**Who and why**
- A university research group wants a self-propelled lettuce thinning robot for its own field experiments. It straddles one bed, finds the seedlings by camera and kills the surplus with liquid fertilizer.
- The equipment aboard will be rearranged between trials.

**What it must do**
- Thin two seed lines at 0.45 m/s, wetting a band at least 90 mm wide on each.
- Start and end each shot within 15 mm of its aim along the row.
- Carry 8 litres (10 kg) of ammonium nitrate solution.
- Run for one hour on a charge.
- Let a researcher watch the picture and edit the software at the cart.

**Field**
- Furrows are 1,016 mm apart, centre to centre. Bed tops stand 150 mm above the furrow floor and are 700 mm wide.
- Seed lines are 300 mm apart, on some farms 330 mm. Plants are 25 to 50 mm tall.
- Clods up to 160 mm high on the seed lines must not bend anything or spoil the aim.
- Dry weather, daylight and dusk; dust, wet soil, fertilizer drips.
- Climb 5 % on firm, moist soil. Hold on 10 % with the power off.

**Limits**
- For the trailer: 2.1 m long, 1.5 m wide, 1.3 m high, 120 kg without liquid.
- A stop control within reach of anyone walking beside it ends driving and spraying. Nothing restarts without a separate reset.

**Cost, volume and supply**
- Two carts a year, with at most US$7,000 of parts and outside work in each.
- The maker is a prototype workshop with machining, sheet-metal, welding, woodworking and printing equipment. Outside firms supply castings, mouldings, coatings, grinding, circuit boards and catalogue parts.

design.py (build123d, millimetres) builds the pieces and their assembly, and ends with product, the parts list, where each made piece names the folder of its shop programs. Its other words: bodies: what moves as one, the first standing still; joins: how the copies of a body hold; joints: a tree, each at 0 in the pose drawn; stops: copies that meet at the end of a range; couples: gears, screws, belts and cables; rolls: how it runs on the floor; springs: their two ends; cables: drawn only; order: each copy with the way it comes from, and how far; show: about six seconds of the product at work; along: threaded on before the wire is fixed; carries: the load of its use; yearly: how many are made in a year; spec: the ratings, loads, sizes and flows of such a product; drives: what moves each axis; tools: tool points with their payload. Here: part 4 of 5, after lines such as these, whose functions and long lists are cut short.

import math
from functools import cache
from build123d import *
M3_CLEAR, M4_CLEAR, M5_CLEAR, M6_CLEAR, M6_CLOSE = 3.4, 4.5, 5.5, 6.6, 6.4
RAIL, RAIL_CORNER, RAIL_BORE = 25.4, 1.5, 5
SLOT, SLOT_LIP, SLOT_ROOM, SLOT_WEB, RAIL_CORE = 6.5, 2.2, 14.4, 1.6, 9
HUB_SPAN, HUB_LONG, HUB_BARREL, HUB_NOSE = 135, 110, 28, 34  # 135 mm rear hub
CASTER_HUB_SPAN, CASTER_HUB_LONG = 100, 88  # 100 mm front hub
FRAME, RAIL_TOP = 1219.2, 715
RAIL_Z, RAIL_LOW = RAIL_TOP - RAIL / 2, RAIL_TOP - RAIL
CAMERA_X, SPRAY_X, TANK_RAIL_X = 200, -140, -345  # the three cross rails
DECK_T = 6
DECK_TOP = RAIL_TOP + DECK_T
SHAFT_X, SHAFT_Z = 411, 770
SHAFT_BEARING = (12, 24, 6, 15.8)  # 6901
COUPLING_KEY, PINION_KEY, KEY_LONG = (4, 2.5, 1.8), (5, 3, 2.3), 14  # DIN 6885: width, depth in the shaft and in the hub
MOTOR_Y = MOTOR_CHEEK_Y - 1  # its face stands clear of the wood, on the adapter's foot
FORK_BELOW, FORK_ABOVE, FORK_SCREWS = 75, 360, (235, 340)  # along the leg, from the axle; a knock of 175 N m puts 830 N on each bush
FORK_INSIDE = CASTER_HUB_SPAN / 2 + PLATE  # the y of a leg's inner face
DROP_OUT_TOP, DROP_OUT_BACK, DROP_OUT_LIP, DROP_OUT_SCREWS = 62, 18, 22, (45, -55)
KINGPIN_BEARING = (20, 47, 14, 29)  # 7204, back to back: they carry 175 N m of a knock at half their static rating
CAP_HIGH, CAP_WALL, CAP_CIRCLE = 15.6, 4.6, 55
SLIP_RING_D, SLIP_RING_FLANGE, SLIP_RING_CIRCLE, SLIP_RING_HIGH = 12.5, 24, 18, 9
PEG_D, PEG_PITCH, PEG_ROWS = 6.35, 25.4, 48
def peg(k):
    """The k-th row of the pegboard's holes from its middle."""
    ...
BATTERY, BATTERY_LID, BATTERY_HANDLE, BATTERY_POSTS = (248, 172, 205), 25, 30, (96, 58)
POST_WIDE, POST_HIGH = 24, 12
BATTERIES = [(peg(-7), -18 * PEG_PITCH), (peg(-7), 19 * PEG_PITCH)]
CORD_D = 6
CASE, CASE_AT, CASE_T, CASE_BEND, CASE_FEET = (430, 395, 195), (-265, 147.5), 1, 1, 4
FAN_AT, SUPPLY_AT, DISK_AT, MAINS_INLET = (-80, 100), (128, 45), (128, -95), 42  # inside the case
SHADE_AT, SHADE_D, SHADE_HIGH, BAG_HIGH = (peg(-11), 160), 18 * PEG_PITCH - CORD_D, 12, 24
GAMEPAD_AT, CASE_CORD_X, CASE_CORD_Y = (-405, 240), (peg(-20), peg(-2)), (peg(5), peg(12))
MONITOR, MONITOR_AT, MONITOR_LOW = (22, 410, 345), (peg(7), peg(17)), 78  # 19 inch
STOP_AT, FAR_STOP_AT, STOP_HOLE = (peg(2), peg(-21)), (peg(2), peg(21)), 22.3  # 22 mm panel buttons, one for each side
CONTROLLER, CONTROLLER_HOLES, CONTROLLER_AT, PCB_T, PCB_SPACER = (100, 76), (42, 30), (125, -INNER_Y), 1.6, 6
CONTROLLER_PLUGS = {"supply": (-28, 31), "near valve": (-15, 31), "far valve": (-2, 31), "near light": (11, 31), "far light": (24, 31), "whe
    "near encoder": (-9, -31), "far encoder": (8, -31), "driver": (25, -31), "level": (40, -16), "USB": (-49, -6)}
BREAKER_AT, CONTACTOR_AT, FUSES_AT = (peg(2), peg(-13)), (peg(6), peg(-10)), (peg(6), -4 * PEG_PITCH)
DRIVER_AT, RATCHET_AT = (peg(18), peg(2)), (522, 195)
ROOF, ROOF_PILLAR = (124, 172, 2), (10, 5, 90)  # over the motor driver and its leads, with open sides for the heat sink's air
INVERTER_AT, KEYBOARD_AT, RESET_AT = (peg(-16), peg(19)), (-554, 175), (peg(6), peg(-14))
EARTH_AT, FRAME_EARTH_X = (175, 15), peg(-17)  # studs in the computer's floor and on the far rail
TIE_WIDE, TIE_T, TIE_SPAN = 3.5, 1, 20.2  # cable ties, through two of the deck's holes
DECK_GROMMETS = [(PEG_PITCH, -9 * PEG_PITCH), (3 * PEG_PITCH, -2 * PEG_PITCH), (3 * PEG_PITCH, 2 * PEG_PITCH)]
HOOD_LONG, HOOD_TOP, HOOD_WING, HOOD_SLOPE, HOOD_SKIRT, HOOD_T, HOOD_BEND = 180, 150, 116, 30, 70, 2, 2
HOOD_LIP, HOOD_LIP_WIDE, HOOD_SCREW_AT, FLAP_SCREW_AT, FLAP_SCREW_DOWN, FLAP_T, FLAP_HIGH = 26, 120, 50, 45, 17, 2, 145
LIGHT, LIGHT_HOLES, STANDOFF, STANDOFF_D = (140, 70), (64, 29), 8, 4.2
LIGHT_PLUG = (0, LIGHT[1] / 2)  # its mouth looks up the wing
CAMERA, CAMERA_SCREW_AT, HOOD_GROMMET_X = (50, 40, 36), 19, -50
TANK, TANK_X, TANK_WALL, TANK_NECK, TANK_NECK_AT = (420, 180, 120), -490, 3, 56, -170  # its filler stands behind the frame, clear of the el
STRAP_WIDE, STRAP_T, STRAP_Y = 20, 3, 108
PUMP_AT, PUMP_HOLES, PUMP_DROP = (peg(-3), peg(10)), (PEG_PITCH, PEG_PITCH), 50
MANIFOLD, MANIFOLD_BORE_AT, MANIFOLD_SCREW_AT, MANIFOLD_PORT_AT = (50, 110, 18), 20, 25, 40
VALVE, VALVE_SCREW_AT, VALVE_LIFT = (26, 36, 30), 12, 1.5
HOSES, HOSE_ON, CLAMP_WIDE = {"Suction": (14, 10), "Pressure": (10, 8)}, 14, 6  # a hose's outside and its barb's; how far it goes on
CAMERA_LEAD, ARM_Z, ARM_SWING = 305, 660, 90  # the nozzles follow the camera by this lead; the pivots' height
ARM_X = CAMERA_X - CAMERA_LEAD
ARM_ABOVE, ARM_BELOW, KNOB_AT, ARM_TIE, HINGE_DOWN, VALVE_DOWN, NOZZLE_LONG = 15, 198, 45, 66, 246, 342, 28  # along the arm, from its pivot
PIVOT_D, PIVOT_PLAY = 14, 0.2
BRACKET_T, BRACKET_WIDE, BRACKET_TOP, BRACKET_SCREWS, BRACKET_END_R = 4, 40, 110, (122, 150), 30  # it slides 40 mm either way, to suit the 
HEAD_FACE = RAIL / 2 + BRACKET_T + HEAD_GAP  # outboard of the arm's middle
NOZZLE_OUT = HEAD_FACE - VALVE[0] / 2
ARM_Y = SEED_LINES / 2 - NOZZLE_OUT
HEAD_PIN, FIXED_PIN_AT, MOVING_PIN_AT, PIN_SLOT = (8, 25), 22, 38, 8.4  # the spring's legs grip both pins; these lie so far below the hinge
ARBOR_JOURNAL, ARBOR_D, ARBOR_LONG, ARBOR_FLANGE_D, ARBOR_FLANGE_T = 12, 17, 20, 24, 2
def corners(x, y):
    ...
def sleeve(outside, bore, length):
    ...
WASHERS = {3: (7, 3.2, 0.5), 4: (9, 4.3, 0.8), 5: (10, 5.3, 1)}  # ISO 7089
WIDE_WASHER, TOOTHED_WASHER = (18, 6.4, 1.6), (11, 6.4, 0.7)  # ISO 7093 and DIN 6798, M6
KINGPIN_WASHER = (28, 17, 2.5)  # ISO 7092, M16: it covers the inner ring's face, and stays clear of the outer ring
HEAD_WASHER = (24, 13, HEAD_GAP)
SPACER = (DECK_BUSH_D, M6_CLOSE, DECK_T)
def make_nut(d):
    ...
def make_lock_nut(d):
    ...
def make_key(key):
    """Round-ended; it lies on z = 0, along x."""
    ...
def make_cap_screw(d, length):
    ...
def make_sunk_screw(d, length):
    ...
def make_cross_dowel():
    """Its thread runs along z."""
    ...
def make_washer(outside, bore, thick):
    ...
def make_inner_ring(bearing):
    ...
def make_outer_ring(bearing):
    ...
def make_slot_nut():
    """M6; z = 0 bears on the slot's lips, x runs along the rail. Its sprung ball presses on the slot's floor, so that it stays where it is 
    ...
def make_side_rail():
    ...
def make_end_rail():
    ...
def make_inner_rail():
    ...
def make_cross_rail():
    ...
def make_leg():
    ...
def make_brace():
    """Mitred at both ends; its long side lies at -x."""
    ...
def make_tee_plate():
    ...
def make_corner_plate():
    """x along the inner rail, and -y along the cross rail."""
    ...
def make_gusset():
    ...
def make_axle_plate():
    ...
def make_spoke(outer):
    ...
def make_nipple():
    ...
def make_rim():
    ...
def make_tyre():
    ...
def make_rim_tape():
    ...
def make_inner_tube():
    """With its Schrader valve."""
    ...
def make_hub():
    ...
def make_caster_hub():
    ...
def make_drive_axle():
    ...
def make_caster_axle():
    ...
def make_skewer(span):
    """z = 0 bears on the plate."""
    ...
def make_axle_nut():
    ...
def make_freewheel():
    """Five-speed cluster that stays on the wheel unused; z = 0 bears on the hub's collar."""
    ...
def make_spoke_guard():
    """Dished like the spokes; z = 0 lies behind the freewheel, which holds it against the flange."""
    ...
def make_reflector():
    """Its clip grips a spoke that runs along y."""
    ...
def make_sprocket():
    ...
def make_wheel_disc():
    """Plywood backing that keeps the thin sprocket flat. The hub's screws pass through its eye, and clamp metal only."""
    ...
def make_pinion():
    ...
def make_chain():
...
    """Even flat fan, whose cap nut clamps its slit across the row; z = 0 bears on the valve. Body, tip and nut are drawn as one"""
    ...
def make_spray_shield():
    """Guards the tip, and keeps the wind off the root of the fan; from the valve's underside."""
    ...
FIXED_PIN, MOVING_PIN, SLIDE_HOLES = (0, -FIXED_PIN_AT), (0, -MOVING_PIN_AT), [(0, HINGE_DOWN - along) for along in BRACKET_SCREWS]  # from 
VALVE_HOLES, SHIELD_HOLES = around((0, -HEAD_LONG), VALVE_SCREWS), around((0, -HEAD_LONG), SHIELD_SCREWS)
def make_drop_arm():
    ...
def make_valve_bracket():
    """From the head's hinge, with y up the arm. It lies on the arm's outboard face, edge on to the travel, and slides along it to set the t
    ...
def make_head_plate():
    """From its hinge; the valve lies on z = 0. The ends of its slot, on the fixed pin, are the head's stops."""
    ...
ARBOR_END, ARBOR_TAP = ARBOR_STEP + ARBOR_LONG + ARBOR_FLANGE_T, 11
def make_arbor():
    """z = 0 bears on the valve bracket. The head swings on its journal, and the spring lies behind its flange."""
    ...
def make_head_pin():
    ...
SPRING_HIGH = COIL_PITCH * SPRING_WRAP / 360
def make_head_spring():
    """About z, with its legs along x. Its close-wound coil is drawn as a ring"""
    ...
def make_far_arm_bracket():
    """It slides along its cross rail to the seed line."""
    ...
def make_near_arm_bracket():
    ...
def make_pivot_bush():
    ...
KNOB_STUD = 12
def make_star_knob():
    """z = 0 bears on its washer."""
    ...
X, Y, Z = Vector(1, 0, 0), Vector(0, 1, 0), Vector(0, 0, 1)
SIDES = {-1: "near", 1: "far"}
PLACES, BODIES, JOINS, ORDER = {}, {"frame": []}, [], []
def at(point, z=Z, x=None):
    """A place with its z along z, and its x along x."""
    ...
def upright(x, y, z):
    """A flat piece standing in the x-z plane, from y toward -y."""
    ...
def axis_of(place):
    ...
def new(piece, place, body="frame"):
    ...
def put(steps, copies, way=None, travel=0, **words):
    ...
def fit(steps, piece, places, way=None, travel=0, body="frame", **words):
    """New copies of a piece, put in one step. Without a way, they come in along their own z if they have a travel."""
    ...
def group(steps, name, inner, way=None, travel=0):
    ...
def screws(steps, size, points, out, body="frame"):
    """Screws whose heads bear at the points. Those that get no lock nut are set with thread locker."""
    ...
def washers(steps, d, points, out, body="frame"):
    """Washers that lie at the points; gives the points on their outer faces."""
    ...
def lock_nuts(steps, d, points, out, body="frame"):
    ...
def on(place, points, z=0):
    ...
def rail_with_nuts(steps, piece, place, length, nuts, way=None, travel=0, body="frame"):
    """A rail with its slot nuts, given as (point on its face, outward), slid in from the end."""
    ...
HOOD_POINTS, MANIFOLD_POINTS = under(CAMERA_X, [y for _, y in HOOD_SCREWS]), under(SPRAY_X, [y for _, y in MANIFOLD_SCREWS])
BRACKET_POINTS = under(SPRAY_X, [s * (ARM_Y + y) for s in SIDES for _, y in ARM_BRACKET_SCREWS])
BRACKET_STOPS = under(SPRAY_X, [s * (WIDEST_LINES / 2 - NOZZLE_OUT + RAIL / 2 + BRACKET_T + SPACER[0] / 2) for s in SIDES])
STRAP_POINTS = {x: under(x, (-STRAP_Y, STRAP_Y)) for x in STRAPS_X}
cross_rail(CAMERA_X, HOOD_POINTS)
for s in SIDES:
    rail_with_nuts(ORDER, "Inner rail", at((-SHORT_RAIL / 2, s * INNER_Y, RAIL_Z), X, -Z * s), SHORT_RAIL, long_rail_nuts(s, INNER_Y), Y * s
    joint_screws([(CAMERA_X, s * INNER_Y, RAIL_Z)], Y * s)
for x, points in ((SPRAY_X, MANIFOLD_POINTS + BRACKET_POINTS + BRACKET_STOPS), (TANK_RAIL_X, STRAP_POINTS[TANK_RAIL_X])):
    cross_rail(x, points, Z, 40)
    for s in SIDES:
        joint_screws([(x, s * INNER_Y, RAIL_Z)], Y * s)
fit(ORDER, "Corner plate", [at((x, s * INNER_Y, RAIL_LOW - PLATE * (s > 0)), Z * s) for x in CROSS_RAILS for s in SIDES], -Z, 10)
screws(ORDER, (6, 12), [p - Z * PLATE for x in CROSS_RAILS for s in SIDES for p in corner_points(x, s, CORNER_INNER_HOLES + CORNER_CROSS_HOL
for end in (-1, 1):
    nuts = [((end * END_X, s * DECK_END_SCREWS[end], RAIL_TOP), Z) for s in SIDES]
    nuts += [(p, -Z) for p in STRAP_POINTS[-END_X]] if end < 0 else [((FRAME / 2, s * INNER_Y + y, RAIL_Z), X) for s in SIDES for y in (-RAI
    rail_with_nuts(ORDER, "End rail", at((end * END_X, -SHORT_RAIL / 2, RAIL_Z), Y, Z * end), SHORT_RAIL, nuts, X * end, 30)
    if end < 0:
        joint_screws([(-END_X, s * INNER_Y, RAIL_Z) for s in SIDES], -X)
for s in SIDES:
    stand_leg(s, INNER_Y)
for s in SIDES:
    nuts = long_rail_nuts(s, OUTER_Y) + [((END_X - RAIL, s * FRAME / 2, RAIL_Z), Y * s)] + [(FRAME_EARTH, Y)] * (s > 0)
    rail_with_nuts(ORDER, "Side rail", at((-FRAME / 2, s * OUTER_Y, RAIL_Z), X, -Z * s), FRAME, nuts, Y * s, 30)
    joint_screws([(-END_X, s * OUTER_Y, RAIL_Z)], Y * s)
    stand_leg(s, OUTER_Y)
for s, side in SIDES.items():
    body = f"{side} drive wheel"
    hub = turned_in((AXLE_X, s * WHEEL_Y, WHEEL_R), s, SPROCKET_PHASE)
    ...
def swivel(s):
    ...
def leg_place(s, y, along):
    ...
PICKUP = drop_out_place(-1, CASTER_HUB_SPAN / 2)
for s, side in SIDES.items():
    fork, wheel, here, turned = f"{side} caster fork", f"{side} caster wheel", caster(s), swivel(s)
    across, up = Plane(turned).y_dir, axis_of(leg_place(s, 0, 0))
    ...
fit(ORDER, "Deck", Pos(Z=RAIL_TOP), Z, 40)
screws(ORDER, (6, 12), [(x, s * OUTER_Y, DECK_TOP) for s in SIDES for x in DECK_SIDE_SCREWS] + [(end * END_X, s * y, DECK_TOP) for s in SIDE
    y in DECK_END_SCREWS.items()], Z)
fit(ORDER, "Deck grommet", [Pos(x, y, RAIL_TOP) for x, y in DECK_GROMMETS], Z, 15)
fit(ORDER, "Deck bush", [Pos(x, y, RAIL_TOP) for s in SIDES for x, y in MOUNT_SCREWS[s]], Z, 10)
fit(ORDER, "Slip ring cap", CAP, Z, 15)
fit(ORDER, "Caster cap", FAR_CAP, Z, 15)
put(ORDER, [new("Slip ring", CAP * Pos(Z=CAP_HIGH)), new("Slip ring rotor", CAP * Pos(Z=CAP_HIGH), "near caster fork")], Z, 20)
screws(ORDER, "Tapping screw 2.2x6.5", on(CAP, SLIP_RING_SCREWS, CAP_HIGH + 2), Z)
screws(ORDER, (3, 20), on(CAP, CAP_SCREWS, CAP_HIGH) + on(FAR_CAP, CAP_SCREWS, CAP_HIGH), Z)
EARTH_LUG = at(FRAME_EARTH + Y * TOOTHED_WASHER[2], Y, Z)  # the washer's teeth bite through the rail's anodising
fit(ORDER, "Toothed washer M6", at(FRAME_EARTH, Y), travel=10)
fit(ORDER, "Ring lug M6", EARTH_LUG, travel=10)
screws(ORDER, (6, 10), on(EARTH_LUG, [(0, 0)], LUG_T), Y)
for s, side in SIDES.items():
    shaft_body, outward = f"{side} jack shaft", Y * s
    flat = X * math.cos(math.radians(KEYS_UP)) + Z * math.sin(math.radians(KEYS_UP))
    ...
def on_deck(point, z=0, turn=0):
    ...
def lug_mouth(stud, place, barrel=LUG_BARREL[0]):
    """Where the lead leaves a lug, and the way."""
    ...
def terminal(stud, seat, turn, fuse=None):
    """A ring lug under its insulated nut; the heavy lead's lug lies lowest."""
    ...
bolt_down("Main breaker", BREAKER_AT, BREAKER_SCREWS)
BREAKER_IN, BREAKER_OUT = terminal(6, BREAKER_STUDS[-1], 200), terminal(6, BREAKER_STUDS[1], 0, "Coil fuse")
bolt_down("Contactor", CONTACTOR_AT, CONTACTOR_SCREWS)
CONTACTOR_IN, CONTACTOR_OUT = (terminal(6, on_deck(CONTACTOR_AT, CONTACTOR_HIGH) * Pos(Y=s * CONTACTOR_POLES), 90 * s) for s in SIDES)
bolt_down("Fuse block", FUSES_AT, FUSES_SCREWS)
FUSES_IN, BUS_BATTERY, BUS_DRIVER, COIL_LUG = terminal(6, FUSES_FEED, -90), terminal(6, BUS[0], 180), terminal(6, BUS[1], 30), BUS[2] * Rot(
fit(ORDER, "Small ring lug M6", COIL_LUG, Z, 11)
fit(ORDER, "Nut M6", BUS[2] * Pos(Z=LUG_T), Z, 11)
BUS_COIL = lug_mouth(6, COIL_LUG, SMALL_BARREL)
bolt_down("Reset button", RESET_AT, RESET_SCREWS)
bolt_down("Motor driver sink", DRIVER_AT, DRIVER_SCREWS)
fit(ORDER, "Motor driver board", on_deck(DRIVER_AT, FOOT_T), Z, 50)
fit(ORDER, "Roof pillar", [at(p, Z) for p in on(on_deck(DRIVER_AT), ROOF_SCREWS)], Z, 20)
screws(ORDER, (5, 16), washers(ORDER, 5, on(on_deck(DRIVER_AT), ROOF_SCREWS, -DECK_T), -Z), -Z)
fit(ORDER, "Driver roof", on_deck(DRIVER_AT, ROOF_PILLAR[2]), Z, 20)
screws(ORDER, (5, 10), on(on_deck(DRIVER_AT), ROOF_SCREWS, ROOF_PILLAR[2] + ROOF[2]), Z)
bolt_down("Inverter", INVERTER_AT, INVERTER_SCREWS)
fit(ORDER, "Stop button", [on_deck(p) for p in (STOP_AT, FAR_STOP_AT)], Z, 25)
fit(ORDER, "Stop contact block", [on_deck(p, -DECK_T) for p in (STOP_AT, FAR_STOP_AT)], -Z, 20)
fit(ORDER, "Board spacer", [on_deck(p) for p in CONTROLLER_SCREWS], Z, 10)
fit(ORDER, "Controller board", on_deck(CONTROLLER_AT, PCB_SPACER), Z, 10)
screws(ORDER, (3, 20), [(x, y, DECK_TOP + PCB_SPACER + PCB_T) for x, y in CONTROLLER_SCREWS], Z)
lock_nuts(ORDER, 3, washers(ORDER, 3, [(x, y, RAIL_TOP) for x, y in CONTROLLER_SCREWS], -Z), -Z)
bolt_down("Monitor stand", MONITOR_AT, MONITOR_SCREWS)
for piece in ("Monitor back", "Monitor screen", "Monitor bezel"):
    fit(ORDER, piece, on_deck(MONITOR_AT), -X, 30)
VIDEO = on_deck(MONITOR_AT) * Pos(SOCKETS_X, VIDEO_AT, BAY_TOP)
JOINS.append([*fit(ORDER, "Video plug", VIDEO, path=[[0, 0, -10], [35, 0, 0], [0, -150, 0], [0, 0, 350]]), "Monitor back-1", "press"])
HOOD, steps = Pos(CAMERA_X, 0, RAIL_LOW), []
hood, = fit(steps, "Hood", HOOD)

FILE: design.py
for s in SIDES:
    wing = HOOD * wing_plane(s).location
    JOINS += [[name, hood, "press"] for name in fit(steps, "Standoff", [wing * Pos(p) for p in corners(*LIGHT_HOLES)], -axis_of(wing), 10)]
    fit(steps, "Light board", wing * Pos(Z=STANDOFF), travel=8)
    screws(steps, (3, 6), on(wing, corners(*LIGHT_HOLES), STANDOFF + PCB_T), axis_of(wing))
fit(steps, "Hood grommet", [HOOD * Pos(x, y, -HOOD_T) for x, y in HOOD_GROMMETS], Z, 10)
fit(steps, "Camera", HOOD * Pos(Z=-HOOD_T), -Z, 20)
screws(steps, (3, 6), on(HOOD, CAMERA_SCREWS), Z)
fit(steps, "Lens", HOOD * Pos(Z=-HOOD_T - CAMERA[2]), -Z, 10)
for end in (-1, 1):
    flap = HOOD * at(X * end * FLAP_X, X * end, Y * end)
    fit(steps, "Flap", flap, travel=10)
    screws(steps, (4, 12), washers(steps, 4, on(flap, FLAP_SCREWS, FLAP_T), X * end), X * end)
    lock_nuts(steps, 4, on(flap, FLAP_SCREWS, -HOOD_T), -X * end)
group(ORDER, "camera head", steps, -Z, 30)
screws(ORDER, (6, 8), [p - Z * HOOD_T for p in HOOD_POINTS], -Z)

# ---- Sprayer
PUMP = Pos(*PUMP_AT, RAIL_TOP) * Rot(Z=90)
fit(ORDER, "Pump", PUMP, -Z, 60)
screws(ORDER, (5, 16), washers(ORDER, 5, on(PUMP, corners(*PUMP_HOLES), DECK_T), Z), Z)
BLOCK, steps = Pos(SPRAY_X, 0, RAIL_LOW - MANIFOLD[2] / 2), []
REGULATOR = BLOCK * at(*MANIFOLD_PORTS[2], -Z)
fit(steps, "Manifold", BLOCK)
fit(steps, "Regulator", REGULATOR, travel=10)
fit(steps, "Pressure gauge", REGULATOR * at((0, -REGULATOR_HALF, REGULATOR_AT), -Y), travel=10)
for piece, k in (("Hose barb", 0), ("Hose barb", 1), ("Hose barb", 4), ("Accumulator", 3)):
    fit(steps, piece, BLOCK * at(*MANIFOLD_PORTS[k]), travel=10)
group(ORDER, "manifold", steps, -Z, 40)
screws(ORDER, (6, 25), [p - Z * MANIFOLD[2] for p in MANIFOLD_POINTS], -Z)

TANK_PLACE, steps = Pos(TANK_X, 0, RAIL_LOW - TANK[2]), []
BOSSES = {name: TANK_PLACE * face.location for name, (face, _, _) in TANK_PORTS.items()}
COCKS, STRAINER = {"outlet": 0, "drain": 90}, BOSSES["outlet"] * Pos(Z=COCK_LONG)  # how far each is shut
fit(steps, "Tank", TANK_PLACE)
for name, shut in COCKS.items():
    handle = BOSSES[name] * COCK_FACE.location * Rot(Z=shut)
    put(steps, [new("Cock body", BOSSES[name]), new("Cock handle", handle, f"{name} handle")], axis_of(BOSSES[name]), 12)
fit(steps, "Strainer", STRAINER, travel=12)
fit(steps, "Level switch", BOSSES["level"], travel=70)
fit(steps, "Hose barb", BOSSES["return"], travel=10)
group(ORDER, "tank", steps, -Z, 60)
fit(ORDER, "Tank strap", [Pos(x, 0, RAIL_LOW - TANK[2]) * Rot(Z=90) for x in STRAPS_X], -Z, 130)
screws(ORDER, (6, 10), [p - Z * STRAP_T for points in STRAP_POINTS.values() for p in points], -Z)
fit(ORDER, "Tank lid", TANK_PLACE * Pos(TANK_NECK_AT, 0, TANK[2] + NECK_HIGH), Z, 20)


# ---- Drop arms, swung up
def pivot(s):
    return Pos(ARM_X, s * ARM_Y, ARM_Z)


def arm(s):
    return pivot(s) * Rot(Y=ARM_SWING)


def head(s, out):
    """On the head's hinge, so far outboard of the arm's middle; z looks outboard, and y up the arm."""
    return arm(s) * at((0, s * out, -HINGE_DOWN), Y * s, -X * s)


def head_spring(s):
    return head(s, HEAD_FACE + BRACKET_T + PIVOT_PLAY + (ARBOR_LONG - SPRING_HIGH) / 2) * Rot(Z=-90)


def valve(s):
    """Its inlet looks inboard."""
    return arm(s) * Pos(0, s * NOZZLE_OUT, -VALVE_DOWN) * Rot(Z=-90 * s)


def elbow(s):
    return valve(s) * at((VALVE[0] / 2, 0, VALVE_INLET), X, Z)


for s, side in SIDES.items():
    fit(ORDER, f"{side.title()} arm bracket", pivot(s), -Z, 20)
screws(ORDER, (6, 10), [p - Z * BRACKET_T for p in BRACKET_POINTS], -Z)
fit(ORDER, "Deck bush", [at(p, -Z) for p in BRACKET_STOPS], travel=10)  # at these stops the lowered arms still clear the casters' swing by 49 mm
screws(ORDER, (6, 12), [p - Z * SPACER[2] for p in BRACKET_STOPS], -Z)

for s, side in SIDES.items():
    body, sprung, out, down_arm = f"{side} arm", f"{side} head", Y * s, -axis_of(arm(s))
    bracket, plate = head(s, RAIL / 2), head(s, HEAD_FACE)
    hinge, clamp = (arm(s) * at((0, s * RAIL / 2, -along), out) for along in (0, KNOB_AT))
    steps, inner = [], []
    fit(steps, "Head plate", plate, body=sprung)
    fit(steps, "Head pin", plate * Pos(*MOVING_PIN, BRACKET_T), travel=10, body=sprung)
    fit(steps, "Sunk screw M4x10", at(*on(plate, [MOVING_PIN]), -out), travel=12, body=sprung)
    put(inner, [new("Valve body", valve(s), sprung), new("Valve plunger", valve(s) * Pos(Z=VALVE_SEAT), f"{side} plunger")])
    fit(inner, "Nozzle", valve(s) * Rot(Z=90 * s), down_arm, 10, sprung)
    fit(inner, "Elbow barb", elbow(s), travel=10, body=sprung)
    group(steps, f"{side} valve", inner, -out, 30)
    screws(steps, (4, 10), on(plate, VALVE_HOLES, BRACKET_T), out, sprung)
    fit(steps, "Spray shield", valve(s), down_arm, 30, sprung)
    screws(steps, "Tapping screw 3.5x13", on(plate, SHIELD_HOLES, BRACKET_T), out, sprung)
    inner, steps = steps, []
    nuts = [(p, out) for p in (hinge.position, clamp.position, *on(bracket, SLIDE_HOLES))]
    rail_with_nuts(steps, "Drop arm", arm(s) * Pos(Z=-ARM_BELOW), ARM_ABOVE + ARM_BELOW, nuts, body=body)
    fit(steps, "Valve bracket", bracket, travel=10, body=body)
    screws(steps, (6, 10), on(bracket, SLIDE_HOLES, BRACKET_T), out, body)
    fit(steps, "Head pin", bracket * Pos(*FIXED_PIN, BRACKET_T), travel=10, body=body)
    screws(steps, (4, 10), on(bracket, [FIXED_PIN]), -out, body)
    fit(steps, "Head washer", bracket * Pos(Z=BRACKET_T), travel=HEAD_PIN[1] + 2, body=body)
    group(steps, sprung, inner, out, 60)
    fit(steps, "Head spring", head_spring(s), travel=HEAD_PIN[1] + 2, body=body)  # its legs are spread with pliers
    fit(steps, "Arbor", bracket * Pos(Z=BRACKET_T), travel=ARBOR_END + 2, body=body)
    screws(steps, (6, 12), [bracket.position], -out, body)
    group(ORDER, body, steps, -Z, 120)
    fit(ORDER, "Pivot bush", hinge, travel=10, body=body)
    hinge, clamp = hinge * Pos(Z=BRACKET_T + PIVOT_PLAY), clamp * Pos(Z=BRACKET_T)
    fit(ORDER, "Wide washer M6", [hinge, clamp], travel=10, body=body)
    screws(ORDER, (6, 12), on(hinge, [(0, 0)], WIDE_WASHER[2]), out, body)
    fit(ORDER, "Star knob", clamp * Pos(Z=WIDE_WASHER[2]), travel=KNOB_STUD + 2, body=body)

# ---- Computer
PC, steps = on_deck(CASE_AT, CASE_FEET), []


def on_wall(y, points):
    return [(PC * Pos(x, y, z)).position for x, z in points]


tray, = fit(steps, "Case tray", PC)
FEET = fit(steps, "Case foot", [PC * Pos(p) for p in corners(CASE_X - 20, CASE_Y - 35)], -Z, 10)
JOINS += [[foot, tray, "glue"] for foot in FEET] + [[foot, "Deck-1", "rests"] for foot in FEET]
fit(steps, "Case bezel", PC * upright(0, -CASE_Y, 0), -Y, 10)
screws(steps, (4, 6), on_wall(CASE_T - CASE_Y, BEZEL_SCREWS), Y)
screws(steps, (4, 8), on(PC, [EARTH_AT]), -Z)
lock_nuts(steps, 4, washers(steps, 4, on(PC, [EARTH_AT], CASE_T), Z), Z)
fit(steps, "Motherboard", PC * Pos(*BOARD_AT, STANDOFF), Z, CASE_HIGH)
screws(steps, (3, 6), on(PC, BOARD_SCREWS, STANDOFF + PCB_T), Z)
fit(steps, "Disk", PC * Pos(*DISK_AT, CASE_T), Z, CASE_HIGH)
screws(steps, "Screw 6-32x4", on(PC, DISK_SCREWS), -Z)
SUPPLY = PC * at((SUPPLY_AT[0], CASE_Y - CASE_T, SUPPLY_AT[1]), Y, X)
supply, = fit(steps, "Power supply", SUPPLY, Z, CASE_HIGH)
screws(steps, "Screw 6-32x6", on_wall(CASE_Y, SUPPLY_SCREWS), Y)
fit(steps, "Fan", PC * at((FAN_AT[0], CASE_T - CASE_Y, FAN_AT[1]), Y, X), Z, CASE_HIGH)
screws(steps, (4, 35), on_wall(-CASE_Y, FAN_SCREWS), -Y)
lock_nuts(steps, 4, on_wall(CASE_T + 25 - CASE_Y, FAN_SCREWS), Y)
for middle, out in (((FAN_AT[0], -CASE_Y, FAN_AT[1]), -Y), ((PORTS_AT[0], CASE_Y, 125), Y)):
    JOINS.append([*fit(steps, "Filter mat", PC * at(middle, out, X), travel=10), tray, "glue"])
fit(steps, "Case cover", PC, Z, CASE_HIGH + 5)
for end in (-1, 1):
    screws(steps, "Tapping screw 3.5x9.5", [(PC * Pos(end * CASE_X, y, z)).position for y, z in COVER_SCREWS], X * end)
group(ORDER, "computer", steps, Z, 30)
MAINS_PLUG = SUPPLY * Pos(MAINS_INLET)
JOINS.append([*fit(ORDER, "Mains plug", MAINS_PLUG, travel=PLUG_NOSE[2] + 2), supply, "press"])


def lay(piece, place, support):
    name, = fit(ORDER, piece, place, Z, 300)
    JOINS.extend([name, s, "rests"] for s in support.split(", "))
    return name


def tie(piece, place, *loads):
    name, = fit(ORDER, piece, place, in_place="tied")
    JOINS.extend([name, held, "tie"] for held in ("Deck-1", *loads))


CASE_TOP = CASE_FEET + CASE_HIGH
LOAD_TOP = CASE_TOP + BAG_HIGH + SHADE_HIGH
CASE_CORD = CASE_CORD_X[1] - CASE_CORD_X[0]
CORD_SHOULDER = [(CASE_CORD / 2, 10), (CASE_X + 5, CASE_TOP + 2), (198, LOAD_TOP + CORD_D / 2)]  # the second cord passes where the shade is narrower than the case
lay("Shade bag", on_deck(SHADE_AT, CASE_TOP), "Case cover-1")
lay("Sun shade", on_deck(SHADE_AT, CASE_TOP + BAG_HIGH), "Shade bag-1")
tie("Case cord", on_deck((sum(CASE_CORD_X) / 2, CASE_CORD_Y[0])), "Sun shade-1")
tie("Corner cord", on_deck((sum(CASE_CORD_X) / 2, CASE_CORD_Y[1])))
lay("Cord tail", on_deck((0, 0), LOAD_TOP), "Sun shade-1")
lay("Gamepad", on_deck(GAMEPAD_AT, LOAD_TOP, JACKET_TURN), "Sun shade-1")
lay("Keyboard", on_deck(KEYBOARD_AT), "Deck-1")

# ---- Batteries, and what lies loose
for x, y in BATTERIES:
    battery = lay("Battery", on_deck((x, y)), "Deck-1")
    tie("Long cord", on_deck((x, y + PEG_PITCH / 2)), battery)
    tie("Cross cord", on_deck((x, y), turn=90), battery)
POSTS = [{s: on_deck(p, BATTERY[2] + POST_HIGH) * Pos(s * BATTERY_POSTS[0], BATTERY_POSTS[1]) for s in SIDES} for p in BATTERIES]
DRIVE_MINUS, COMPUTER_MINUS = terminal(8, POSTS[0][-1], 165), terminal(8, POSTS[1][-1], 200)
DRIVE_STUD, BATTERY_STUD = POSTS[0][1], POSTS[1][1] * Rot(Z=-90)
for piece, stud in (("Main fuse", DRIVE_STUD), ("Battery fuse", BATTERY_STUD)):
    fit(ORDER, piece, stud, Z, 15)
    fit(ORDER, "Nut M8", stud * Pos(Z=LUG_T), Z, 15)
lay("Jacket", on_deck(BATTERIES[0]), "Battery-1, Deck-1")
lay("Ratchet", on_deck(RATCHET_AT), "Deck-1")
for piece in ("Near strap", "Short strap", "Far strap", "Ratchet tail", "Strap end"):
    lay(piece, on_deck((0, 0)), "Deck-1")


# ======== Cables and hoses
def lead(d, finish, start, leaves, between, end, arrives, body="frame", riding=None):
    """A cable from a terminal that it leaves along one way, through points, to one where it arrives along another.
    It lies on the body, but for its last points if riding lists their bodies."""
    points = [Vector(p) for p in (start, *between, end)]
    ways = [Vector(leaves)]
    for a, b, c in zip(points, points[1:], points[2:]):
        way = (b - a).normalized() * (c - b).length + (c - b).normalized() * (b - a).length
        ways.append(Vector(way.X, way.Y, way.Z if (b.Z - a.Z) * (c.Z - b.Z) > 0 else 0))  # level where it lies or turns over
    ways.append(Vector(arrives))
    bodies = ([body] * len(points) + (riding or []))[-len(points):]
    return {"d": d, "finish": finish, "through": [[b, [round(v, 1) for v in p], [round(v, 2) for v in w.normalized()]] for b, p, w in zip(bodies, points, ways)]}


def hose(kind, barbs, start, leaves, between, end, arrives, riding=None):
    """From the tip of one barb to the tip of another; it is pushed over both, and clamped."""
    # hose and ends are one length of tube; the ends are drawn as pieces, and the rest as a cable
    for barb, tip, out, carrier in zip(barbs, (start, end), (leaves, -arrives), ("frame", riding[-1] if riding else "frame")):
        name, = fit(ORDER, f"{kind} hose end", at(tip, out, X if out.Z else -Z), travel=HOSE_ON + 2, body=carrier)
        JOINS.append([name, barb, "clamp"])
    return lead(HOSES[kind][0], HOSE, start, leaves, between, end, arrives, riding=riding)


def point_of(place, x=0, y=0, z=0):
    return (place * Pos(x, y, z)).position


def above(x, y, z=4):
    return Vector(x, y, DECK_TOP + z)


def spot(centre, x, y, z):
    return above(centre[0] + x, centre[1] + y, z)


def plug(name):
    return spot(CONTROLLER_AT, *CONTROLLER_PLUGS[name], PCB_SPACER + PCB_T)


def port(x, z):
    return spot(CASE_AT, PORTS_AT[0] + x, BOARD_REAR, CASE_FEET + z)


def down(grommet, x, y):
    """Straight down through one of the deck's grommets, so far off its middle."""
    return [spot(DECK_GROMMETS[grommet], x, y, z) for z in (14, 5, -3, -11, -20)]


def into_hood(grommet, x, y):
    """Down through one of the deck's grommets, forward over the hood, and down through the hood's."""
    deck_x, line = DECK_GROMMETS[grommet][0] + x, DECK_GROMMETS[grommet][1] + y
    return [*down(grommet, x, y)[:3], above(deck_x + 17, line, -20), *[(CAMERA_X + HOOD_GROMMET_X + u, line, RAIL_LOW + z) for u, z in ((-17, 12), (-1, -1), (2, -12))]]


def tab(name):
    return spot(CONTACTOR_AT, *TABS[name], TAB_HIGH)


def inside_case(x, y, z):
    return spot(CASE_AT, x, y, CASE_FEET + z)


def light_plug(s):
    return (HOOD * wing_plane(s).location * Pos(LIGHT_PLUG[0], LIGHT_PLUG[1] - 1, STANDOFF + PCB_T + 2)).position


def motor_back(s, x, z=-6):
    return Vector(SHAFT_X + x, s * (MOTOR_Y - MOTOR_BACK), SHAFT_Z + z)


def driver_terminal(y):
    return spot(DRIVER_AT, -43, y, 22)


def on_arm(s, ahead, inboard, *along):
    return [point_of(arm(s), ahead, -s * inboard, -down) for down in along]


def fork_point(along, ahead, y):
    return (leg_place(-1, y, along) * Pos(ahead)).position


def near_crown(x, y, z):
    return (swivel(-1) * Pos(x, y, z)).position


def tie_lead(piece, place, support, body="frame"):
    name, = fit(ORDER, piece, place, body=body, in_place="tied")
    JOINS.append([name, support, "tie"])


# the encoder's lead is tied into its leg's rear slot, the pump's and the far stop's up under the deck, and each valve's lead and hose to its arm
EDGE_RUN, EDGE_TIES, PUMP_TIES, LEG_TIES = -22 * PEG_PITCH, [peg(k) for k in (-16, -9, -2)], [peg(0), peg(6)], (125, 200)
STOP_RUN, STOP_TIES = 4 * PEG_PITCH, [peg(k) for k in (-8, -1, 7, 11)]
LEG_Y, IN_SLOT, ARM_RUN = FORK_INSIDE + RAIL / 2, SLOT_LIP + 1 - RAIL / 2, (ARM_TIE - 12, ARM_TIE, ARM_TIE + 24)
for x in EDGE_TIES:
    tie_lead("Deck tie", on_deck((x, EDGE_RUN), turn=90), "Deck-1")
for x, y in [(0, y) for y in PUMP_TIES] + [(STOP_RUN, y) for y in STOP_TIES]:
    tie_lead("Deck tie", at((x, y, RAIL_TOP), -Z), "Deck-1")
for along in LEG_TIES:
    tie_lead("Leg tie", leg_place(-1, LEG_Y, along) * at(-X * RAIL / 2, -X), "Fork leg-2", "near caster fork")
for k, (s, side) in enumerate(SIDES.items(), 1):
    tie_lead("Arm tie", arm(s) * at((RAIL / 2, 0, -ARM_TIE), X), f"Drop arm-{k}", f"{side} arm")

LIVE, RETURN, SIGNAL, BLUE, YELLOW, HOSE = "red rubber", "black rubber", "#c9ccd6 rubber", "#3550b0 rubber", "#e0c040 rubber", "#5a8fd0 plastic"
EARTH = "#7aa832 rubber"
MANIFOLD_Z = RAIL_LOW - MANIFOLD[2] / 2
PUMP_INLET, PUMP_OUTLET = (point_of(PUMP, s * (PUMP_PORT_X + PUMP_BARB), PUMP_PORT_Y, -PUMP_DROP) for s in SIDES)
CAP_TOP = RAIL_LOW + HOUSING_HIGH + CAP_HIGH
RESET_IN, RESET_OUT = (spot(RESET_AT, 6 * s, 17, TAB_HIGH) for s in SIDES)  # its screw terminals take two leads each
BRAKE_FEED = {s: motor_back(s, 0, 10) for s in SIDES}

# Rails
#   drive rail, 12 V, 60 A: near battery, 70 A fuse on its post, main breaker (also the isolator), contactor, fuse block; 6 mm2 leads, insulated nuts
#       the returns of battery, motor driver and coil are clamped by their lugs, each on its own stud of the block's negative bus bar
#     3 A fuse on the breaker's stud: both stop contacts in series, then reset button and holding contact side by side, then the contactor's coil (0.2 A) and both brakes (0.6 A each)
#       so either stop button cuts drives, pump, valves and lights, and they stay off until it is released and reset is pressed
#       the brakes draw nothing from the motors' bus: they fall when the stop is pressed, even while the motors run on as generators
#       the controller senses the dead rail, and sets both speeds to zero before it returns
#     50 A fuse: dual 25 A motor driver, to each gear motor (10 A rated, 23 A peak) by a cable of 2 x 2.5 mm2, with a core of 0.5 mm2 for the brake's return
#       the driver allows the peak for 5 s, then holds 10 A; a cut-out in each winding opens at 130 C
#       its two brake outputs switch those returns to lift the spring brakes; without power these hold 75 N m at each wheel, 450 N in all
#     15 A fuse: pump, 5 A, through the block's relay. It runs steadily while the cart thins, and the regulator returns the surplus at 2.8 bar
#       its own 4.1 bar switch is the safeguard
#     5 A fuse: controller board J1; its transistors switch the pump's relay (J1, 0.15 A), the valves (J2, J3, 0.5 A each) and the light boards (J4, J5, 0.4 A each)
#   5 V, 0.2 A, from the controller's module, behind a diode so that USB can't feed the drive rail: wheel encoder through the slip ring (J6),
#     motor encoders (J7, J8), the tank's level switch (J10); J9 signals the motor driver
#   computer rail, 12 V, 20 A: far battery, 50 A fuse on its post, inverter; its 120 V feeds the computer's supply (motherboard, disk, fan) and the monitor
#     by three-core cords; the case's floor has an earth stud, and the far side rail a lug on a toothed washer
#   USB: computer to camera and to controller; keyboard and gamepad are wireless
# A cable with several cores is drawn as one, and the small plugs and lugs are left out
CABLES = [
    lead(6, LIVE, point_of(DRIVE_STUD, 32, 0, 5), X, [above(-17, -397, 200), above(-10, -372, 130), above(-14, -352, 66), above(2, -335, 31)], BREAKER_IN[0], -BREAKER_IN[1]),
    lead(6, LIVE, *BREAKER_OUT, [above(146, -304, 32)], CONTACTOR_IN[0], -CONTACTOR_IN[1]),
    lead(6, LIVE, *CONTACTOR_OUT, [], FUSES_IN[0], -FUSES_IN[1]),
    lead(6, RETURN, *DRIVE_MINUS, [above(-304, -388, 198), above(-308, -380, 110), above(-298, -362, 30), above(-255, -342, 3), above(-110, -325, 3), above(-36, -305, 3),
        above(-4, -262, 3), above(2, -205, 3), above(45, -160, 18), above(86, -112, 26), above(102, -84, 22)], BUS_BATTERY[0], -BUS_BATTERY[1]),
    # stop circuit: fuse to the near stop contact, on to the far one, and back to the reset button; the holding contact across that; from there to the coil and the brakes
    lead(2.5, LIVE, spot(BREAKER_AT, BREAKER_POLES, BREAKER_WIDE / 2 + 12, 24), Y,
        [above(68, -266, 29), above(35, -245, 32), *down(0, 0, -5), above(36, -275, -42), above(56, -400, -44), above(60, -470, -42)], spot(STOP_AT, -5, 18, -32), -Y),
    lead(2.5, LIVE, spot(STOP_AT, 5, 18, -32), Y, [above(68, -470, -42), above(64, -400, -44), above(98, -290, -18),
        *[above(STOP_RUN + 2.5, y, -7.4) for y in STOP_TIES], above(84, 405, -44), above(72, 475, -42)], spot(FAR_STOP_AT, 5, -18, -32), Y),
    lead(2.5, LIVE, spot(FAR_STOP_AT, -5, -18, -32), -Y, [above(60, 475, -42), above(70, 405, -44), *[above(STOP_RUN - 2.5, y, -7.4) for y in STOP_TIES[::-1]],
        above(STOP_RUN - 2.5, -206, -8), above(82, -228, -24), above(52, -233, -38), *down(0, 4, -3)[::-1], above(45, -235, 32),
        above(90, -258, 28), above(128, -294, 14), above(150, -303, 14)], RESET_IN, -Y),
    lead(2.5, LIVE, RESET_IN, Y, [above(172, -300, 10), above(198, -280, 10), above(204, -259, 12)], tab("hold in"), -X),
    lead(2.5, LIVE, tab("hold out"), X, [above(211, -252, 16), above(206, -284, 16), above(180, -306, 15)], RESET_OUT, -Y),
    lead(2.5, LIVE, RESET_OUT, Y, [above(160, -297, 20), above(134, -280, 20), above(126, -260, 16)], tab("coil +"), X),
    lead(2.5, RETURN, tab("coil -"), -X, [above(124, -205, 14), above(122, -140, 3), above(121, -105, 3), above(126, -62, 5), above(146, -40, 14), above(161, -42, 19)],
        BUS_COIL[0], -BUS_COIL[1]),
    lead(2.5, LIVE, tab("hold out"), X, [above(214, -214, 20), above(228, -160, 52), above(290, -112, 84), above(385, -98, 84), above(408, -112, 70)], BRAKE_FEED[-1], -Y),
    lead(2.5, LIVE, BRAKE_FEED[-1], Y, [above(418, -108, 64), above(420, 0, 78), above(416, 95, 68)], BRAKE_FEED[1], Y),
    # drives
    lead(6, LIVE, spot(FUSES_AT, 35, 14, 10), X, [above(235, -60, 8), above(248, 10, 5), above(300, 48, 5), above(380, 52, 14)], driver_terminal(-10), X),
    lead(6, RETURN, *BUS_DRIVER, [above(222, -48, 22), above(244, 10, 14), above(290, 68, 5), above(380, 74, 14)], driver_terminal(10), X),
    lead(7, RETURN, motor_back(-1, -8), Y, [above(396, -108, 52), above(378, -70, 62), above(368, -10, 44), above(385, 30, 24)], driver_terminal(-24), X),
    lead(7, RETURN, motor_back(1, -14), -Y, [above(380, 112, 38), above(345, 112, 34), above(320, 124, 62), above(284, 100, 100), above(246, 64, 58), above(282, 88, 4),
        above(330, 94, 4), above(385, 88, 20)], driver_terminal(24), X),
    lead(4, YELLOW, motor_back(-1, 8), Y, [above(410, -112, 62), above(350, -124, 80), above(285, -190, 40), above(262, -300), above(235, -440),
        above(185, -482, 20), above(142, -470, 42)], plug("near encoder"), -Z),
    lead(4, SIGNAL, motor_back(1, 8), -Y, [above(404, 100, 56), above(350, 40, 62), above(264, -100, 56), above(236, -200, 8), above(242, -330),
        above(205, -430, 26), above(150, -452, 46)], plug("far encoder"), -Z),
    lead(4, BLUE, plug("driver"), Z, [above(165, -445, 38), above(212, -380, 12), above(224, -290), above(250, -190, 30), above(300, -70, 58), above(385, 40, 62),
        above(425, 60, 50)], spot(DRIVER_AT, -36, 0, 28), -Z),
    # controller, lights, valves and pump
    lead(4, LIVE, spot(FUSES_AT, -35, -14, 10), -X, [above(100, -150, 16), above(84, -230, 10), above(108, -310, 12), above(100, -370, 36)], plug("supply"), -Z),
    *[lead(4, BLUE, plug(f"{side} valve"), Z, [above(108 + 6 * s, -375, 42), above(50 + 3 * s, -330 + 3 * s, 52), above(22 + 2 * s, -258, 40),
        *down(0, -3.5 + 1.5 * s, 1 + 3 * s), above(24 + 3 * s, -214, -58), *route, (ARM_X + 40, s * (ARM_Y - 11), 624),
        *on_arm(s, RAIL / 2 + 2.2, 7.6, *ARM_RUN[:2]), *on_arm(s, 28, 12, 105), *on_arm(s, 40, 6, 175), *on_arm(s, 34, 0, 250), *on_arm(s, 27, -NOZZLE_OUT, 280)],
        point_of(valve(s), 0, 13 * s, 52), Z, riding=[f"{side} arm"] * 4 + [f"{side} head"] * 3)
      for (s, side), route in zip(SIDES.items(), ([above(12, -172, -98), (-25, -136, 610)],
          [above(46, -170, -98), above(52, -90, -125), above(45, 50, -135), above(10, 112, -128)]))],
    *[lead(2, SIGNAL, plug("level") + X * s, Z, [p + X * s for p in (above(158, -425, 40), above(128, -372, 58), above(58, -318, 62), above(30, -254, 48), *down(0, 0, 0),
        above(32, -206, -56), above(32, -130, -100))] + [p + Y * s for p in (above(-8, -66, -126), above(-80, -8, -130), above(-210, 0, -126))],
        point_of(BOSSES["level"], z=LEVEL_LONG) + Y * s, -X) for s in SIDES],
    *[lead(4, SIGNAL, plug(f"{side} light"), Z, [above(140 + 6 * s, -372, 44), above(120 + 3 * s, -300, 56), above(75 - 3 * s, -190, 14 + 3 * s),
        *route, *into_hood(grommet, 2, 3 * s), (CAMERA_X - 27, s * 55, RAIL_LOW - 28), (CAMERA_X - 5, s * 67, RAIL_LOW - 22)], light_plug(s), Y * s - Z * 0.2)
      for (s, side), grommet, route in zip(SIDES.items(), (1, 2), ([above(68, -120, 14), above(74, -72, 31)],
          [above(56, -90, 5), above(58, -14, 14), above(73, 34, 32)]))],
    lead(5, RETURN, spot(FUSES_AT, -35, 0, 10), -X, [above(85, -130, 24), above(40, -200, 38), *down(0, 3, 4), above(20, -202, -40), above(4, -150, -16),
        *[above(0, y, -8.7) for y in (-90, *PUMP_TIES, 180)], above(32, 208, -22)], point_of(PUMP, -20, -111, 10 - PUMP_DROP), Y),
    # wheel encoder: up the near caster's leg, over its crown and through its kingpin
    lead(3, RETURN, point_of(PICKUP, PICKUP_X, PICKUP_Y + 8, PICKUP_T / 2), axis_of(leg_place(-1, 0, 0)),
        [fork_point(DROP_OUT_TOP + 6, -26, 48), fork_point(92, -20, LEG_Y - 3),
        *[fork_point(along, IN_SLOT, LEG_Y) for along in (115, *LEG_TIES, FORK_ABOVE - 10, FORK_ABOVE)],
        *[near_crown(*p) for p in ((13, 62, 674), (7, 48, 676), (0, 32, 674), (0, 9, 673.5), (0, 0.5, 677), (0, -1.5, 686), (0, 0, 704))]],
        near_crown(0, 0, CAP_TOP - ROTOR_STEM), Z, "near caster fork"),
    lead(3, RETURN, near_crown(0, 0, CAP_TOP + SLIP_RING_HIGH), Z, [above(-536, -513, 42), above(-572, -520, 14), above(-580, -550, 2), above(-530, EDGE_RUN, 2),
        above(-450, EDGE_RUN, 2), *[above(x, EDGE_RUN, 2) for x in EDGE_TIES], above(-15, EDGE_RUN, 2), above(18, -535, 3), above(40, -480, 8),
        above(84, -462, 34)], plug("wheel encoder"), -Z),
    # computer
    lead(4, SIGNAL, plug("USB"), -X + Z * 0.6, [above(40, -415, 14), above(18, -345, 6), above(26, -275, 4), above(58, -230, 3), above(62, -150, 3),
        above(32, -40, 3), above(-12, 120, 3), above(-24, 290, 3), above(-40, 350, 3), above(-90, 370, 3), above(-240, 372, 3), above(-325, 378, 18)], port(-24, 24), -Y),
    lead(4, BLUE, (CAMERA_X - CAMERA[0] / 2, 8, RAIL_LOW - 28), -X, [(CAMERA_X - 44, 24, RAIL_LOW - 32), *into_hood(2, 0, -3)[::-1],
        above(60, 62, 32), above(24, 140, 12), above(4, 215, 4), above(-14, 290, 3), above(-32, 356, 3), above(-85, 378, 3), above(-240, 380, 3),
        above(-345, 386, 18)], port(-42, 24), -Y),
    lead(6, RETURN, port(-60, 40), Y, [above(-345, 378, 42), above(-260, 368, 14), above(-80, 366, 12), above(20, 360, 6), above(90, 400, 14), above(140, 455, 44)],
        point_of(VIDEO, z=-VIDEO_PLUG[2]), Z),
    lead(6, LIVE, (BATTERY_STUD * Pos(22, 10, 6)).position, X - Y * 0.5,
        [above(-32, 482, 226), above(-18, 430, 215), above(-16, 392, 150), above(-56, 376, 90), above(-150, 378, 92), above(-290, 380, 70), above(-372, 392, 40)],
        spot(INVERTER_AT, 18, -70, 30), Y),
    lead(6, RETURN, *COMPUTER_MINUS, [above(-310, 514, 202), above(-320, 440, 120), above(-365, 385, 66), above(-402, 392, 38)], spot(INVERTER_AT, -8, -70, 30), Y),
    lead(7, RETURN, spot(INVERTER_AT, -20, 70, 28), Y, [above(-396, 600, 42), above(-345, 575, 60), above(-318, 470, 62), above(-280, 382, 54),
        above(-200, 364, 49)], point_of(MAINS_PLUG, -PLUG_TAIL, 0, PLUG_HIGH - 8), X),
    lead(7, RETURN, spot(INVERTER_AT, 20, 70, 28), Y, [above(-360, 594, 22), above(-310, 600, 9), above(-200, 590, 5), above(-10, 578, 5), above(55, 490, 5),
        above(92, 400, 30), above(142, 360, 62), above(152, 357, 110)], spot(MONITOR_AT, SOCKETS_X, MONITOR_MAINS_AT, BAY_TOP), Z),
    lead(3, EARTH, inside_case(190, 56.5, 30), -Y, [inside_case(184, 30, 26)], inside_case(EARTH_AT[0] + 3.5, EARTH_AT[1], 3), -Z - X * 0.5),
    lead(4, EARTH, spot(INVERTER_AT, -34, 70, 12), Y, [above(-422, 600, 16)], lug_mouth(6, EARTH_LUG)[0], -Z),
    lead(9, YELLOW, inside_case(90, 56.5, 50), -Y, [inside_case(72, 5, 62), inside_case(20, -30, 68)],
        inside_case(BOARD_AT[0] + 60, BOARD_AT[1] - 105, STANDOFF + PCB_T + 14), -Z),
    lead(4, LIVE, inside_case(140, 56.5, 40), -Y, [inside_case(140, 18, 26)], inside_case(140, DISK_AT[1] + 73.5, 14), -Y),
    lead(3, LIVE, inside_case(105, DISK_AT[1] + 73.5, 14), Y, [inside_case(85, 6, 22), inside_case(40, 12, 30)], inside_case(25, 12, STANDOFF + PCB_T), -Z),
    lead(3, RETURN, inside_case(115, 56.5, 72), -Y, [inside_case(95, -20, 80), inside_case(5, -105, 70)], inside_case(FAN_AT[0] + 56, CASE_T + 25 - CASE_Y, 60), -Y),
    # hoses: tank, cock, strainer and pump; manifold with regulator and accumulator; the bypass back to the tank; valves, with a loop at each pivot
    hose("Suction", ("Strainer-1", "Pump-1"), point_of(STRAINER, z=STRAINER_LONG), X, [(-70, 48, 592), (-10, 84, 618), (12, 140, 657)], PUMP_INLET, Y),
    hose("Pressure", ("Pump-1", "Hose barb-3"), PUMP_OUTLET, Y, [(49, 371, 665), (84, 334, 665), (84, 200, 668), (70, 92, 676), (5, 42, MANIFOLD_Z)],
        (SPRAY_X + MANIFOLD_FRONT + BARB_LONG, MANIFOLD_PORT_AT, MANIFOLD_Z), -X),
    hose("Pressure", ("Regulator-1", "Hose barb-4"), point_of(REGULATOR, BYPASS_LONG, 0, REGULATOR_AT), -Z, [(SPRAY_X + 24, -MANIFOLD_PORT_AT, BOSSES["return"].position.Z)],
        point_of(BOSSES["return"], z=BARB_LONG), -X),
    *[hose("Pressure", (f"Hose barb-{k}", f"Elbow barb-{k}"), (SPRAY_X + MANIFOLD_BORE_AT, s * (MANIFOLD[1] / 2 + BARB_LONG), MANIFOLD_Z), Y * s,
        [*[(ARM_X + x, s * (ARM_Y - inboard), z) for x, inboard, z in ((20, 36, 678), (58, 32, 675), (88, 19, 652), (56, 1, 627))],
        *on_arm(s, RAIL / 2 + 5.2, 0, *ARM_RUN), *on_arm(s, 20, 22, 165), *on_arm(s, 3, 28, 235)],
        point_of(elbow(s), ELBOW_LONG, 0, ELBOW_AT), -X, [f"{side} arm"] * 5 + [f"{side} head"]) for k, (s, side) in enumerate(SIDES.items(), 1)],
]


def copies(name, piece):
    return [piece.moved(place) for place in PLACES[name]]


if __name__ == "__main__":
    assembly = Compound(children=[
        *copies("Side rail", make_side_rail()),  # Side rail
        *copies("End rail", make_end_rail()),  # End rail
        *copies("Inner rail", make_inner_rail()),  # Inner rail
        *copies("Cross rail", make_cross_rail()),  # Cross rail

        *copies("Leg", make_leg()),  # Leg
        *copies("Brace", make_brace()),  # Brace
        *copies("Fork leg", make_fork_leg()),  # Fork leg
        *copies("Tee plate", make_tee_plate()),  # Tee plate
        *copies("Corner plate", make_corner_plate()),  # Corner plate
        *copies("Gusset", make_gusset()),  # Gusset
        *copies("Axle plate", make_axle_plate()),  # Axle plate
        *copies("Drop-out", make_drop_out()),  # Drop-out
        *copies("Deck", make_deck()),  # Deck
        *copies("Hub", make_hub()),  # Hub
        *copies("Caster hub", make_caster_hub()),  # Caster hub
        *copies("Drive axle", make_drive_axle()),  # Drive axle
        *copies("Caster axle", make_caster_axle()),  # Caster axle
        *copies("Drive skewer", make_skewer(HUB_SPAN)),  # Drive skewer
        *copies("Caster skewer", make_skewer(CASTER_HUB_SPAN)),  # Caster skewer
        *copies("Sprocket", make_sprocket()),  # Sprocket
        *copies("Wheel disc", make_wheel_disc()),  # Wheel disc
        *copies("Pinion", make_pinion()),  # Pinion
        *copies("Clamp washer", make_clamp_washer()),  # Clamp washer
        *copies("Slot shoe", make_slot_shoe()),  # Slot shoe
        *copies("Mount base", make_mount_base()),  # Mount base
        *copies("Bearing cheek", make_bearing_cheek()),  # Bearing cheek
        *copies("Motor cheek", make_motor_cheek()),  # Motor cheek
        *copies("Bearing cup", make_bearing_cup()),  # Bearing cup
        *copies("Motor adapter", make_motor_adapter()),  # Motor adapter
        *copies("Jack shaft", make_jack_shaft()),  # Jack shaft
        *copies("Coupling", make_coupling()),  # Coupling
        *copies("Key 4x4x14", make_key(COUPLING_KEY)),  # Key 4x4x14
        *copies("Key 5x5x14", make_key(PINION_KEY)),  # Key 5x5x14
        *copies("Crown", make_crown()),  # Crown
        *copies("Crown side", make_crown_side()),  # Crown side
        *copies("Fork bush", make_fork_bush()),  # Fork bush
        *copies("Fork cheek", make_fork_cheek()),  # Fork cheek
        *copies("Kingpin", make_kingpin()),  # Kingpin
        *copies("Caster housing", make_caster_housing()),  # Caster housing
        *copies("Inner sleeve", make_inner_sleeve()),  # Inner sleeve
        *copies("Outer sleeve", make_outer_sleeve()),  # Outer sleeve
        *copies("Caster plate", make_caster_plate()),  # Caster plate
        *copies("Slip ring cap", make_slip_ring_cap()),  # Slip ring cap
        *copies("Caster cap", make_caster_cap()),  # Caster cap
        *copies("Case tray", make_case_tray()),  # Case tray
        *copies("Case cover", make_case_cover()),  # Case cover
        *copies("Case bezel", make_case_bezel()),  # Case bezel
        *copies("Hood", make_hood()),  # Hood
        *copies("Flap", make_flap()),  # Flap
        *copies("Driver roof", make_driver_roof()),  # Driver roof
        *copies("Light board", make_light_board()),  # Light board
        *copies("Controller board", make_controller_board()),  # Controller board
        *copies("Manifold", make_manifold()),  # Manifold
        *copies("Tank strap", make_tank_strap()),  # Tank strap
        *copies("Valve bracket", make_valve_bracket()),  # Valve bracket
        *copies("Head plate", make_head_plate()),  # Head plate
        *copies("Arbor", make_arbor()),  # Arbor
        *copies("Head spring", make_head_spring()),  # Head spring
        *copies("Head pin", make_head_pin()),  # Head pin
        *copies("Head washer", make_washer(*HEAD_WASHER)),  # Head washer
        *copies("Drop arm", make_drop_arm()),  # Drop arm
        *copies("Near arm bracket", make_near_arm_bracket()),  # Near arm bracket
        *copies("Far arm bracket", make_far_arm_bracket()),  # Far arm bracket
        *copies("Pivot bush", make_pivot_bush()),  # Pivot bush
        *copies("Spray shield", make_spray_shield()),  # Spray shield
        *copies("Star knob", make_star_knob()),  # Star knob
        *copies("Slot nut", make_slot_nut()),  # Slot nut
        *copies("Rim", make_rim()),  # Rim
        *copies("Inner spoke", make_spoke(False)),  # Inner spoke
        *copies("Outer spoke", make_spoke(True)),  # Outer spoke
        *copies("Nipple", make_nipple()),  # Nipple
        *copies("Tyre", make_tyre()),  # Tyre
        *copies("Rim tape", make_rim_tape()),  # Rim tape
        *copies("Spoke guard", make_spoke_guard()),  # Spoke guard
        *copies("Inner tube", make_inner_tube()),  # Inner tube
        *copies("Freewheel", make_freewheel()),  # Freewheel
        *copies("Reflector", make_reflector()),  # Reflector
        *copies("Shaft bearing inner ring", make_inner_ring(SHAFT_BEARING)),  # Shaft bearing inner ring
        *copies("Shaft bearing outer ring", make_outer_ring(SHAFT_BEARING)),  # Shaft bearing outer ring
        *copies("Kingpin bearing inner ring", make_inner_ring(KINGPIN_BEARING)),  # Kingpin bearing inner ring
        *copies("Kingpin bearing outer ring", make_outer_ring(KINGPIN_BEARING)),  # Kingpin bearing outer ring
        *copies("Chain", make_chain()),  # Chain
        *copies("Gearmotor", make_gearmotor()),  # Gearmotor
        *copies("Gearmotor shaft", make_motor_shaft()),  # Gearmotor shaft
        *copies("Magnet ring", make_magnet_ring()),  # Magnet ring
        *copies("Encoder pickup", make_pickup()),  # Encoder pickup
        *copies("Slip ring", make_slip_ring()),  # Slip ring
        *copies("Slip ring rotor", make_slip_ring_rotor()),  # Slip ring rotor
        *copies("Battery", make_battery()),  # Battery
        *copies("Long cord", make_cord(BATTERY[0] + CORD_D, BATTERY[2])),  # Long cord
        *copies("Cross cord", make_cord(BATTERY[1] + CORD_D, BATTERY[2] + CORD_D + 0.2)),  # Cross cord
        *copies("Case cord", make_cord(CASE_CORD, LOAD_TOP)),  # Case cord
        *copies("Corner cord", make_cord(CASE_CORD, LOAD_TOP, CORD_SHOULDER)),  # Corner cord
        *copies("Cord tail", make_cord_tail()),  # Cord tail
        *copies("Main breaker", make_breaker()),  # Main breaker
        *copies("Ring lug M6", make_ring_lug(6)),  # Ring lug M6
        *copies("Small ring lug M6", make_ring_lug(6, SMALL_BARREL)),  # Small ring lug M6
        *copies("Ring lug M8", make_ring_lug(8)),  # Ring lug M8
        *copies("Coil fuse", make_stud_fuse(6, 12, BREAKER_WIDE / 2 + 0.1, 5)),  # Coil fuse
        *copies("Battery fuse", make_stud_fuse(8, 20, POST_WIDE / 2 + 0.1, 4)),  # Battery fuse
        *copies("Main fuse", make_stud_fuse(8, 20, POST_WIDE / 2 + 0.1, 4)),  # Main fuse
        *copies("Deck tie", make_cable_tie(TIE_SPAN, DECK_T, 5.4)),  # Deck tie
        *copies("Leg tie", make_cable_tie(RAIL, RAIL, 1)),  # Leg tie
        *copies("Arm tie", make_cable_tie(RAIL, RAIL, 10.6)),  # Arm tie
        *copies("Contactor", make_contactor()),  # Contactor
        *copies("Fuse block", make_fuse_block()),  # Fuse block
        *copies("Motor driver sink", make_driver_sink()),  # Motor driver sink
        *copies("Motor driver board", make_driver_board()),  # Motor driver board
        *copies("Roof pillar", sleeve(*ROOF_PILLAR)),  # Roof pillar
        *copies("Stop button", make_stop_button()),  # Stop button
        *copies("Stop contact block", make_stop_contact()),  # Stop contact block
        *copies("Reset button", make_reset_button()),  # Reset button
        *copies("Inverter", make_inverter()),  # Inverter
        *copies("Monitor stand", make_monitor_stand()),  # Monitor stand
        *copies("Monitor back", make_monitor_back()),  # Monitor back
        *copies("Monitor screen", make_monitor_screen()),  # Monitor screen
        *copies("Monitor bezel", make_monitor_bezel()),  # Monitor bezel
        *copies("Video plug", make_video_plug()),  # Video plug
        *copies("Motherboard", make_motherboard()),  # Motherboard
        *copies("Power supply", make_power_supply()),  # Power supply
        *copies("Mains plug", make_mains_plug()),  # Mains plug
        *copies("Disk", make_disk()),  # Disk
        *copies("Fan", make_fan()),  # Fan
        *copies("Filter mat", make_filter_mat()),  # Filter mat
        *copies("Keyboard", make_keyboard()),  # Keyboard
        *copies("Gamepad", make_gamepad()),  # Gamepad
        *copies("Shade bag", make_shade_bag()),  # Shade bag
        *copies("Sun shade", make_sun_shade()),  # Sun shade
        *copies("Jacket", make_jacket()),  # Jacket
        *copies("Ratchet", make_ratchet()),  # Ratchet
        *copies("Near strap", make_near_strap()),  # Near strap
        *copies("Short strap", make_short_strap()),  # Short strap
        *copies("Far strap", make_far_strap()),  # Far strap
        *copies("Ratchet tail", make_ratchet_tail()),  # Ratchet tail
        *copies("Strap end", make_strap_end()),  # Strap end
        *copies("Camera", make_camera()),  # Camera
        *copies("Lens", make_lens()),  # Lens
        *copies("Tank", make_tank()),  # Tank
        *copies("Tank lid", make_tank_lid()),  # Tank lid
        *copies("Cock body", make_cock_body()),  # Cock body
        *copies("Cock handle", make_cock_handle()),  # Cock handle
        *copies("Level switch", make_level_switch()),  # Level switch
        *copies("Pump", make_pump()),  # Pump
        *copies("Strainer", make_strainer()),  # Strainer
        *copies("Accumulator", make_accumulator()),  # Accumulator
        *copies("Regulator", make_regulator()),  # Regulator
        *copies("Pressure gauge", make_gauge()),  # Pressure gauge
        *copies("Hose barb", make_barb()),  # Hose barb
        *copies("Elbow barb", make_elbow()),  # Elbow barb
        *copies("Suction hose end", make_hose_end(*HOSES["Suction"])),  # Suction hose end
        *copies("Pressure hose end", make_hose_end(*HOSES["Pressure"])),  # Pressure hose end
        *copies("Nozzle", make_nozzle()),  # Nozzle
        *copies("Valve body", make_valve_body()),  # Valve body
        *copies("Valve plunger", make_valve_plunger()),  # Valve plunger
        *copies("Deck grommet", make_grommet(DECK_T)),  # Deck grommet
        *copies("Hood grommet", make_grommet(HOOD_T)),  # Hood grommet
        *copies("Board spacer", sleeve(7, M3_CLEAR, PCB_SPACER)),  # Board spacer
        *copies("Deck bush", sleeve(*SPACER)),  # Deck bush
        *copies("Standoff", make_standoff()),  # Standoff
        *copies("Case foot", make_foot()),  # Case foot
        *copies("Axle nut", make_axle_nut()),  # Axle nut
        *copies("Hooked washer", make_hooked_washer()),  # Hooked washer
        *copies("Kingpin nut", make_nut(16)),  # Kingpin nut
        *copies("Kingpin washer", make_washer(*KINGPIN_WASHER)),  # Kingpin washer
        *copies("Cross dowel", make_cross_dowel()),  # Cross dowel
        *copies("Sunk screw M5x30", make_sunk_screw(5, 30)),  # Sunk screw M5x30
        *copies("Sunk screw M4x10", make_sunk_screw(4, 10)),  # Sunk screw M4x10
        *copies("Cap screw M5x25", make_cap_screw(5, 25)),  # Cap screw M5x25
        *copies("Lock nut M3", make_lock_nut(3)),  # Lock nut M3
        *copies("Lock nut M4", make_lock_nut(4)),  # Lock nut M4
        *copies("Lock nut M5", make_lock_nut(5)),  # Lock nut M5
        *copies("Lock nut M6", make_lock_nut(6)),  # Lock nut M6
        *copies("Washer M3", make_washer(*WASHERS[3])),  # Washer M3
        *copies("Washer M4", make_washer(*WASHERS[4])),  # Washer M4
        *copies("Washer M5", make_washer(*WASHERS[5])),  # Washer M5
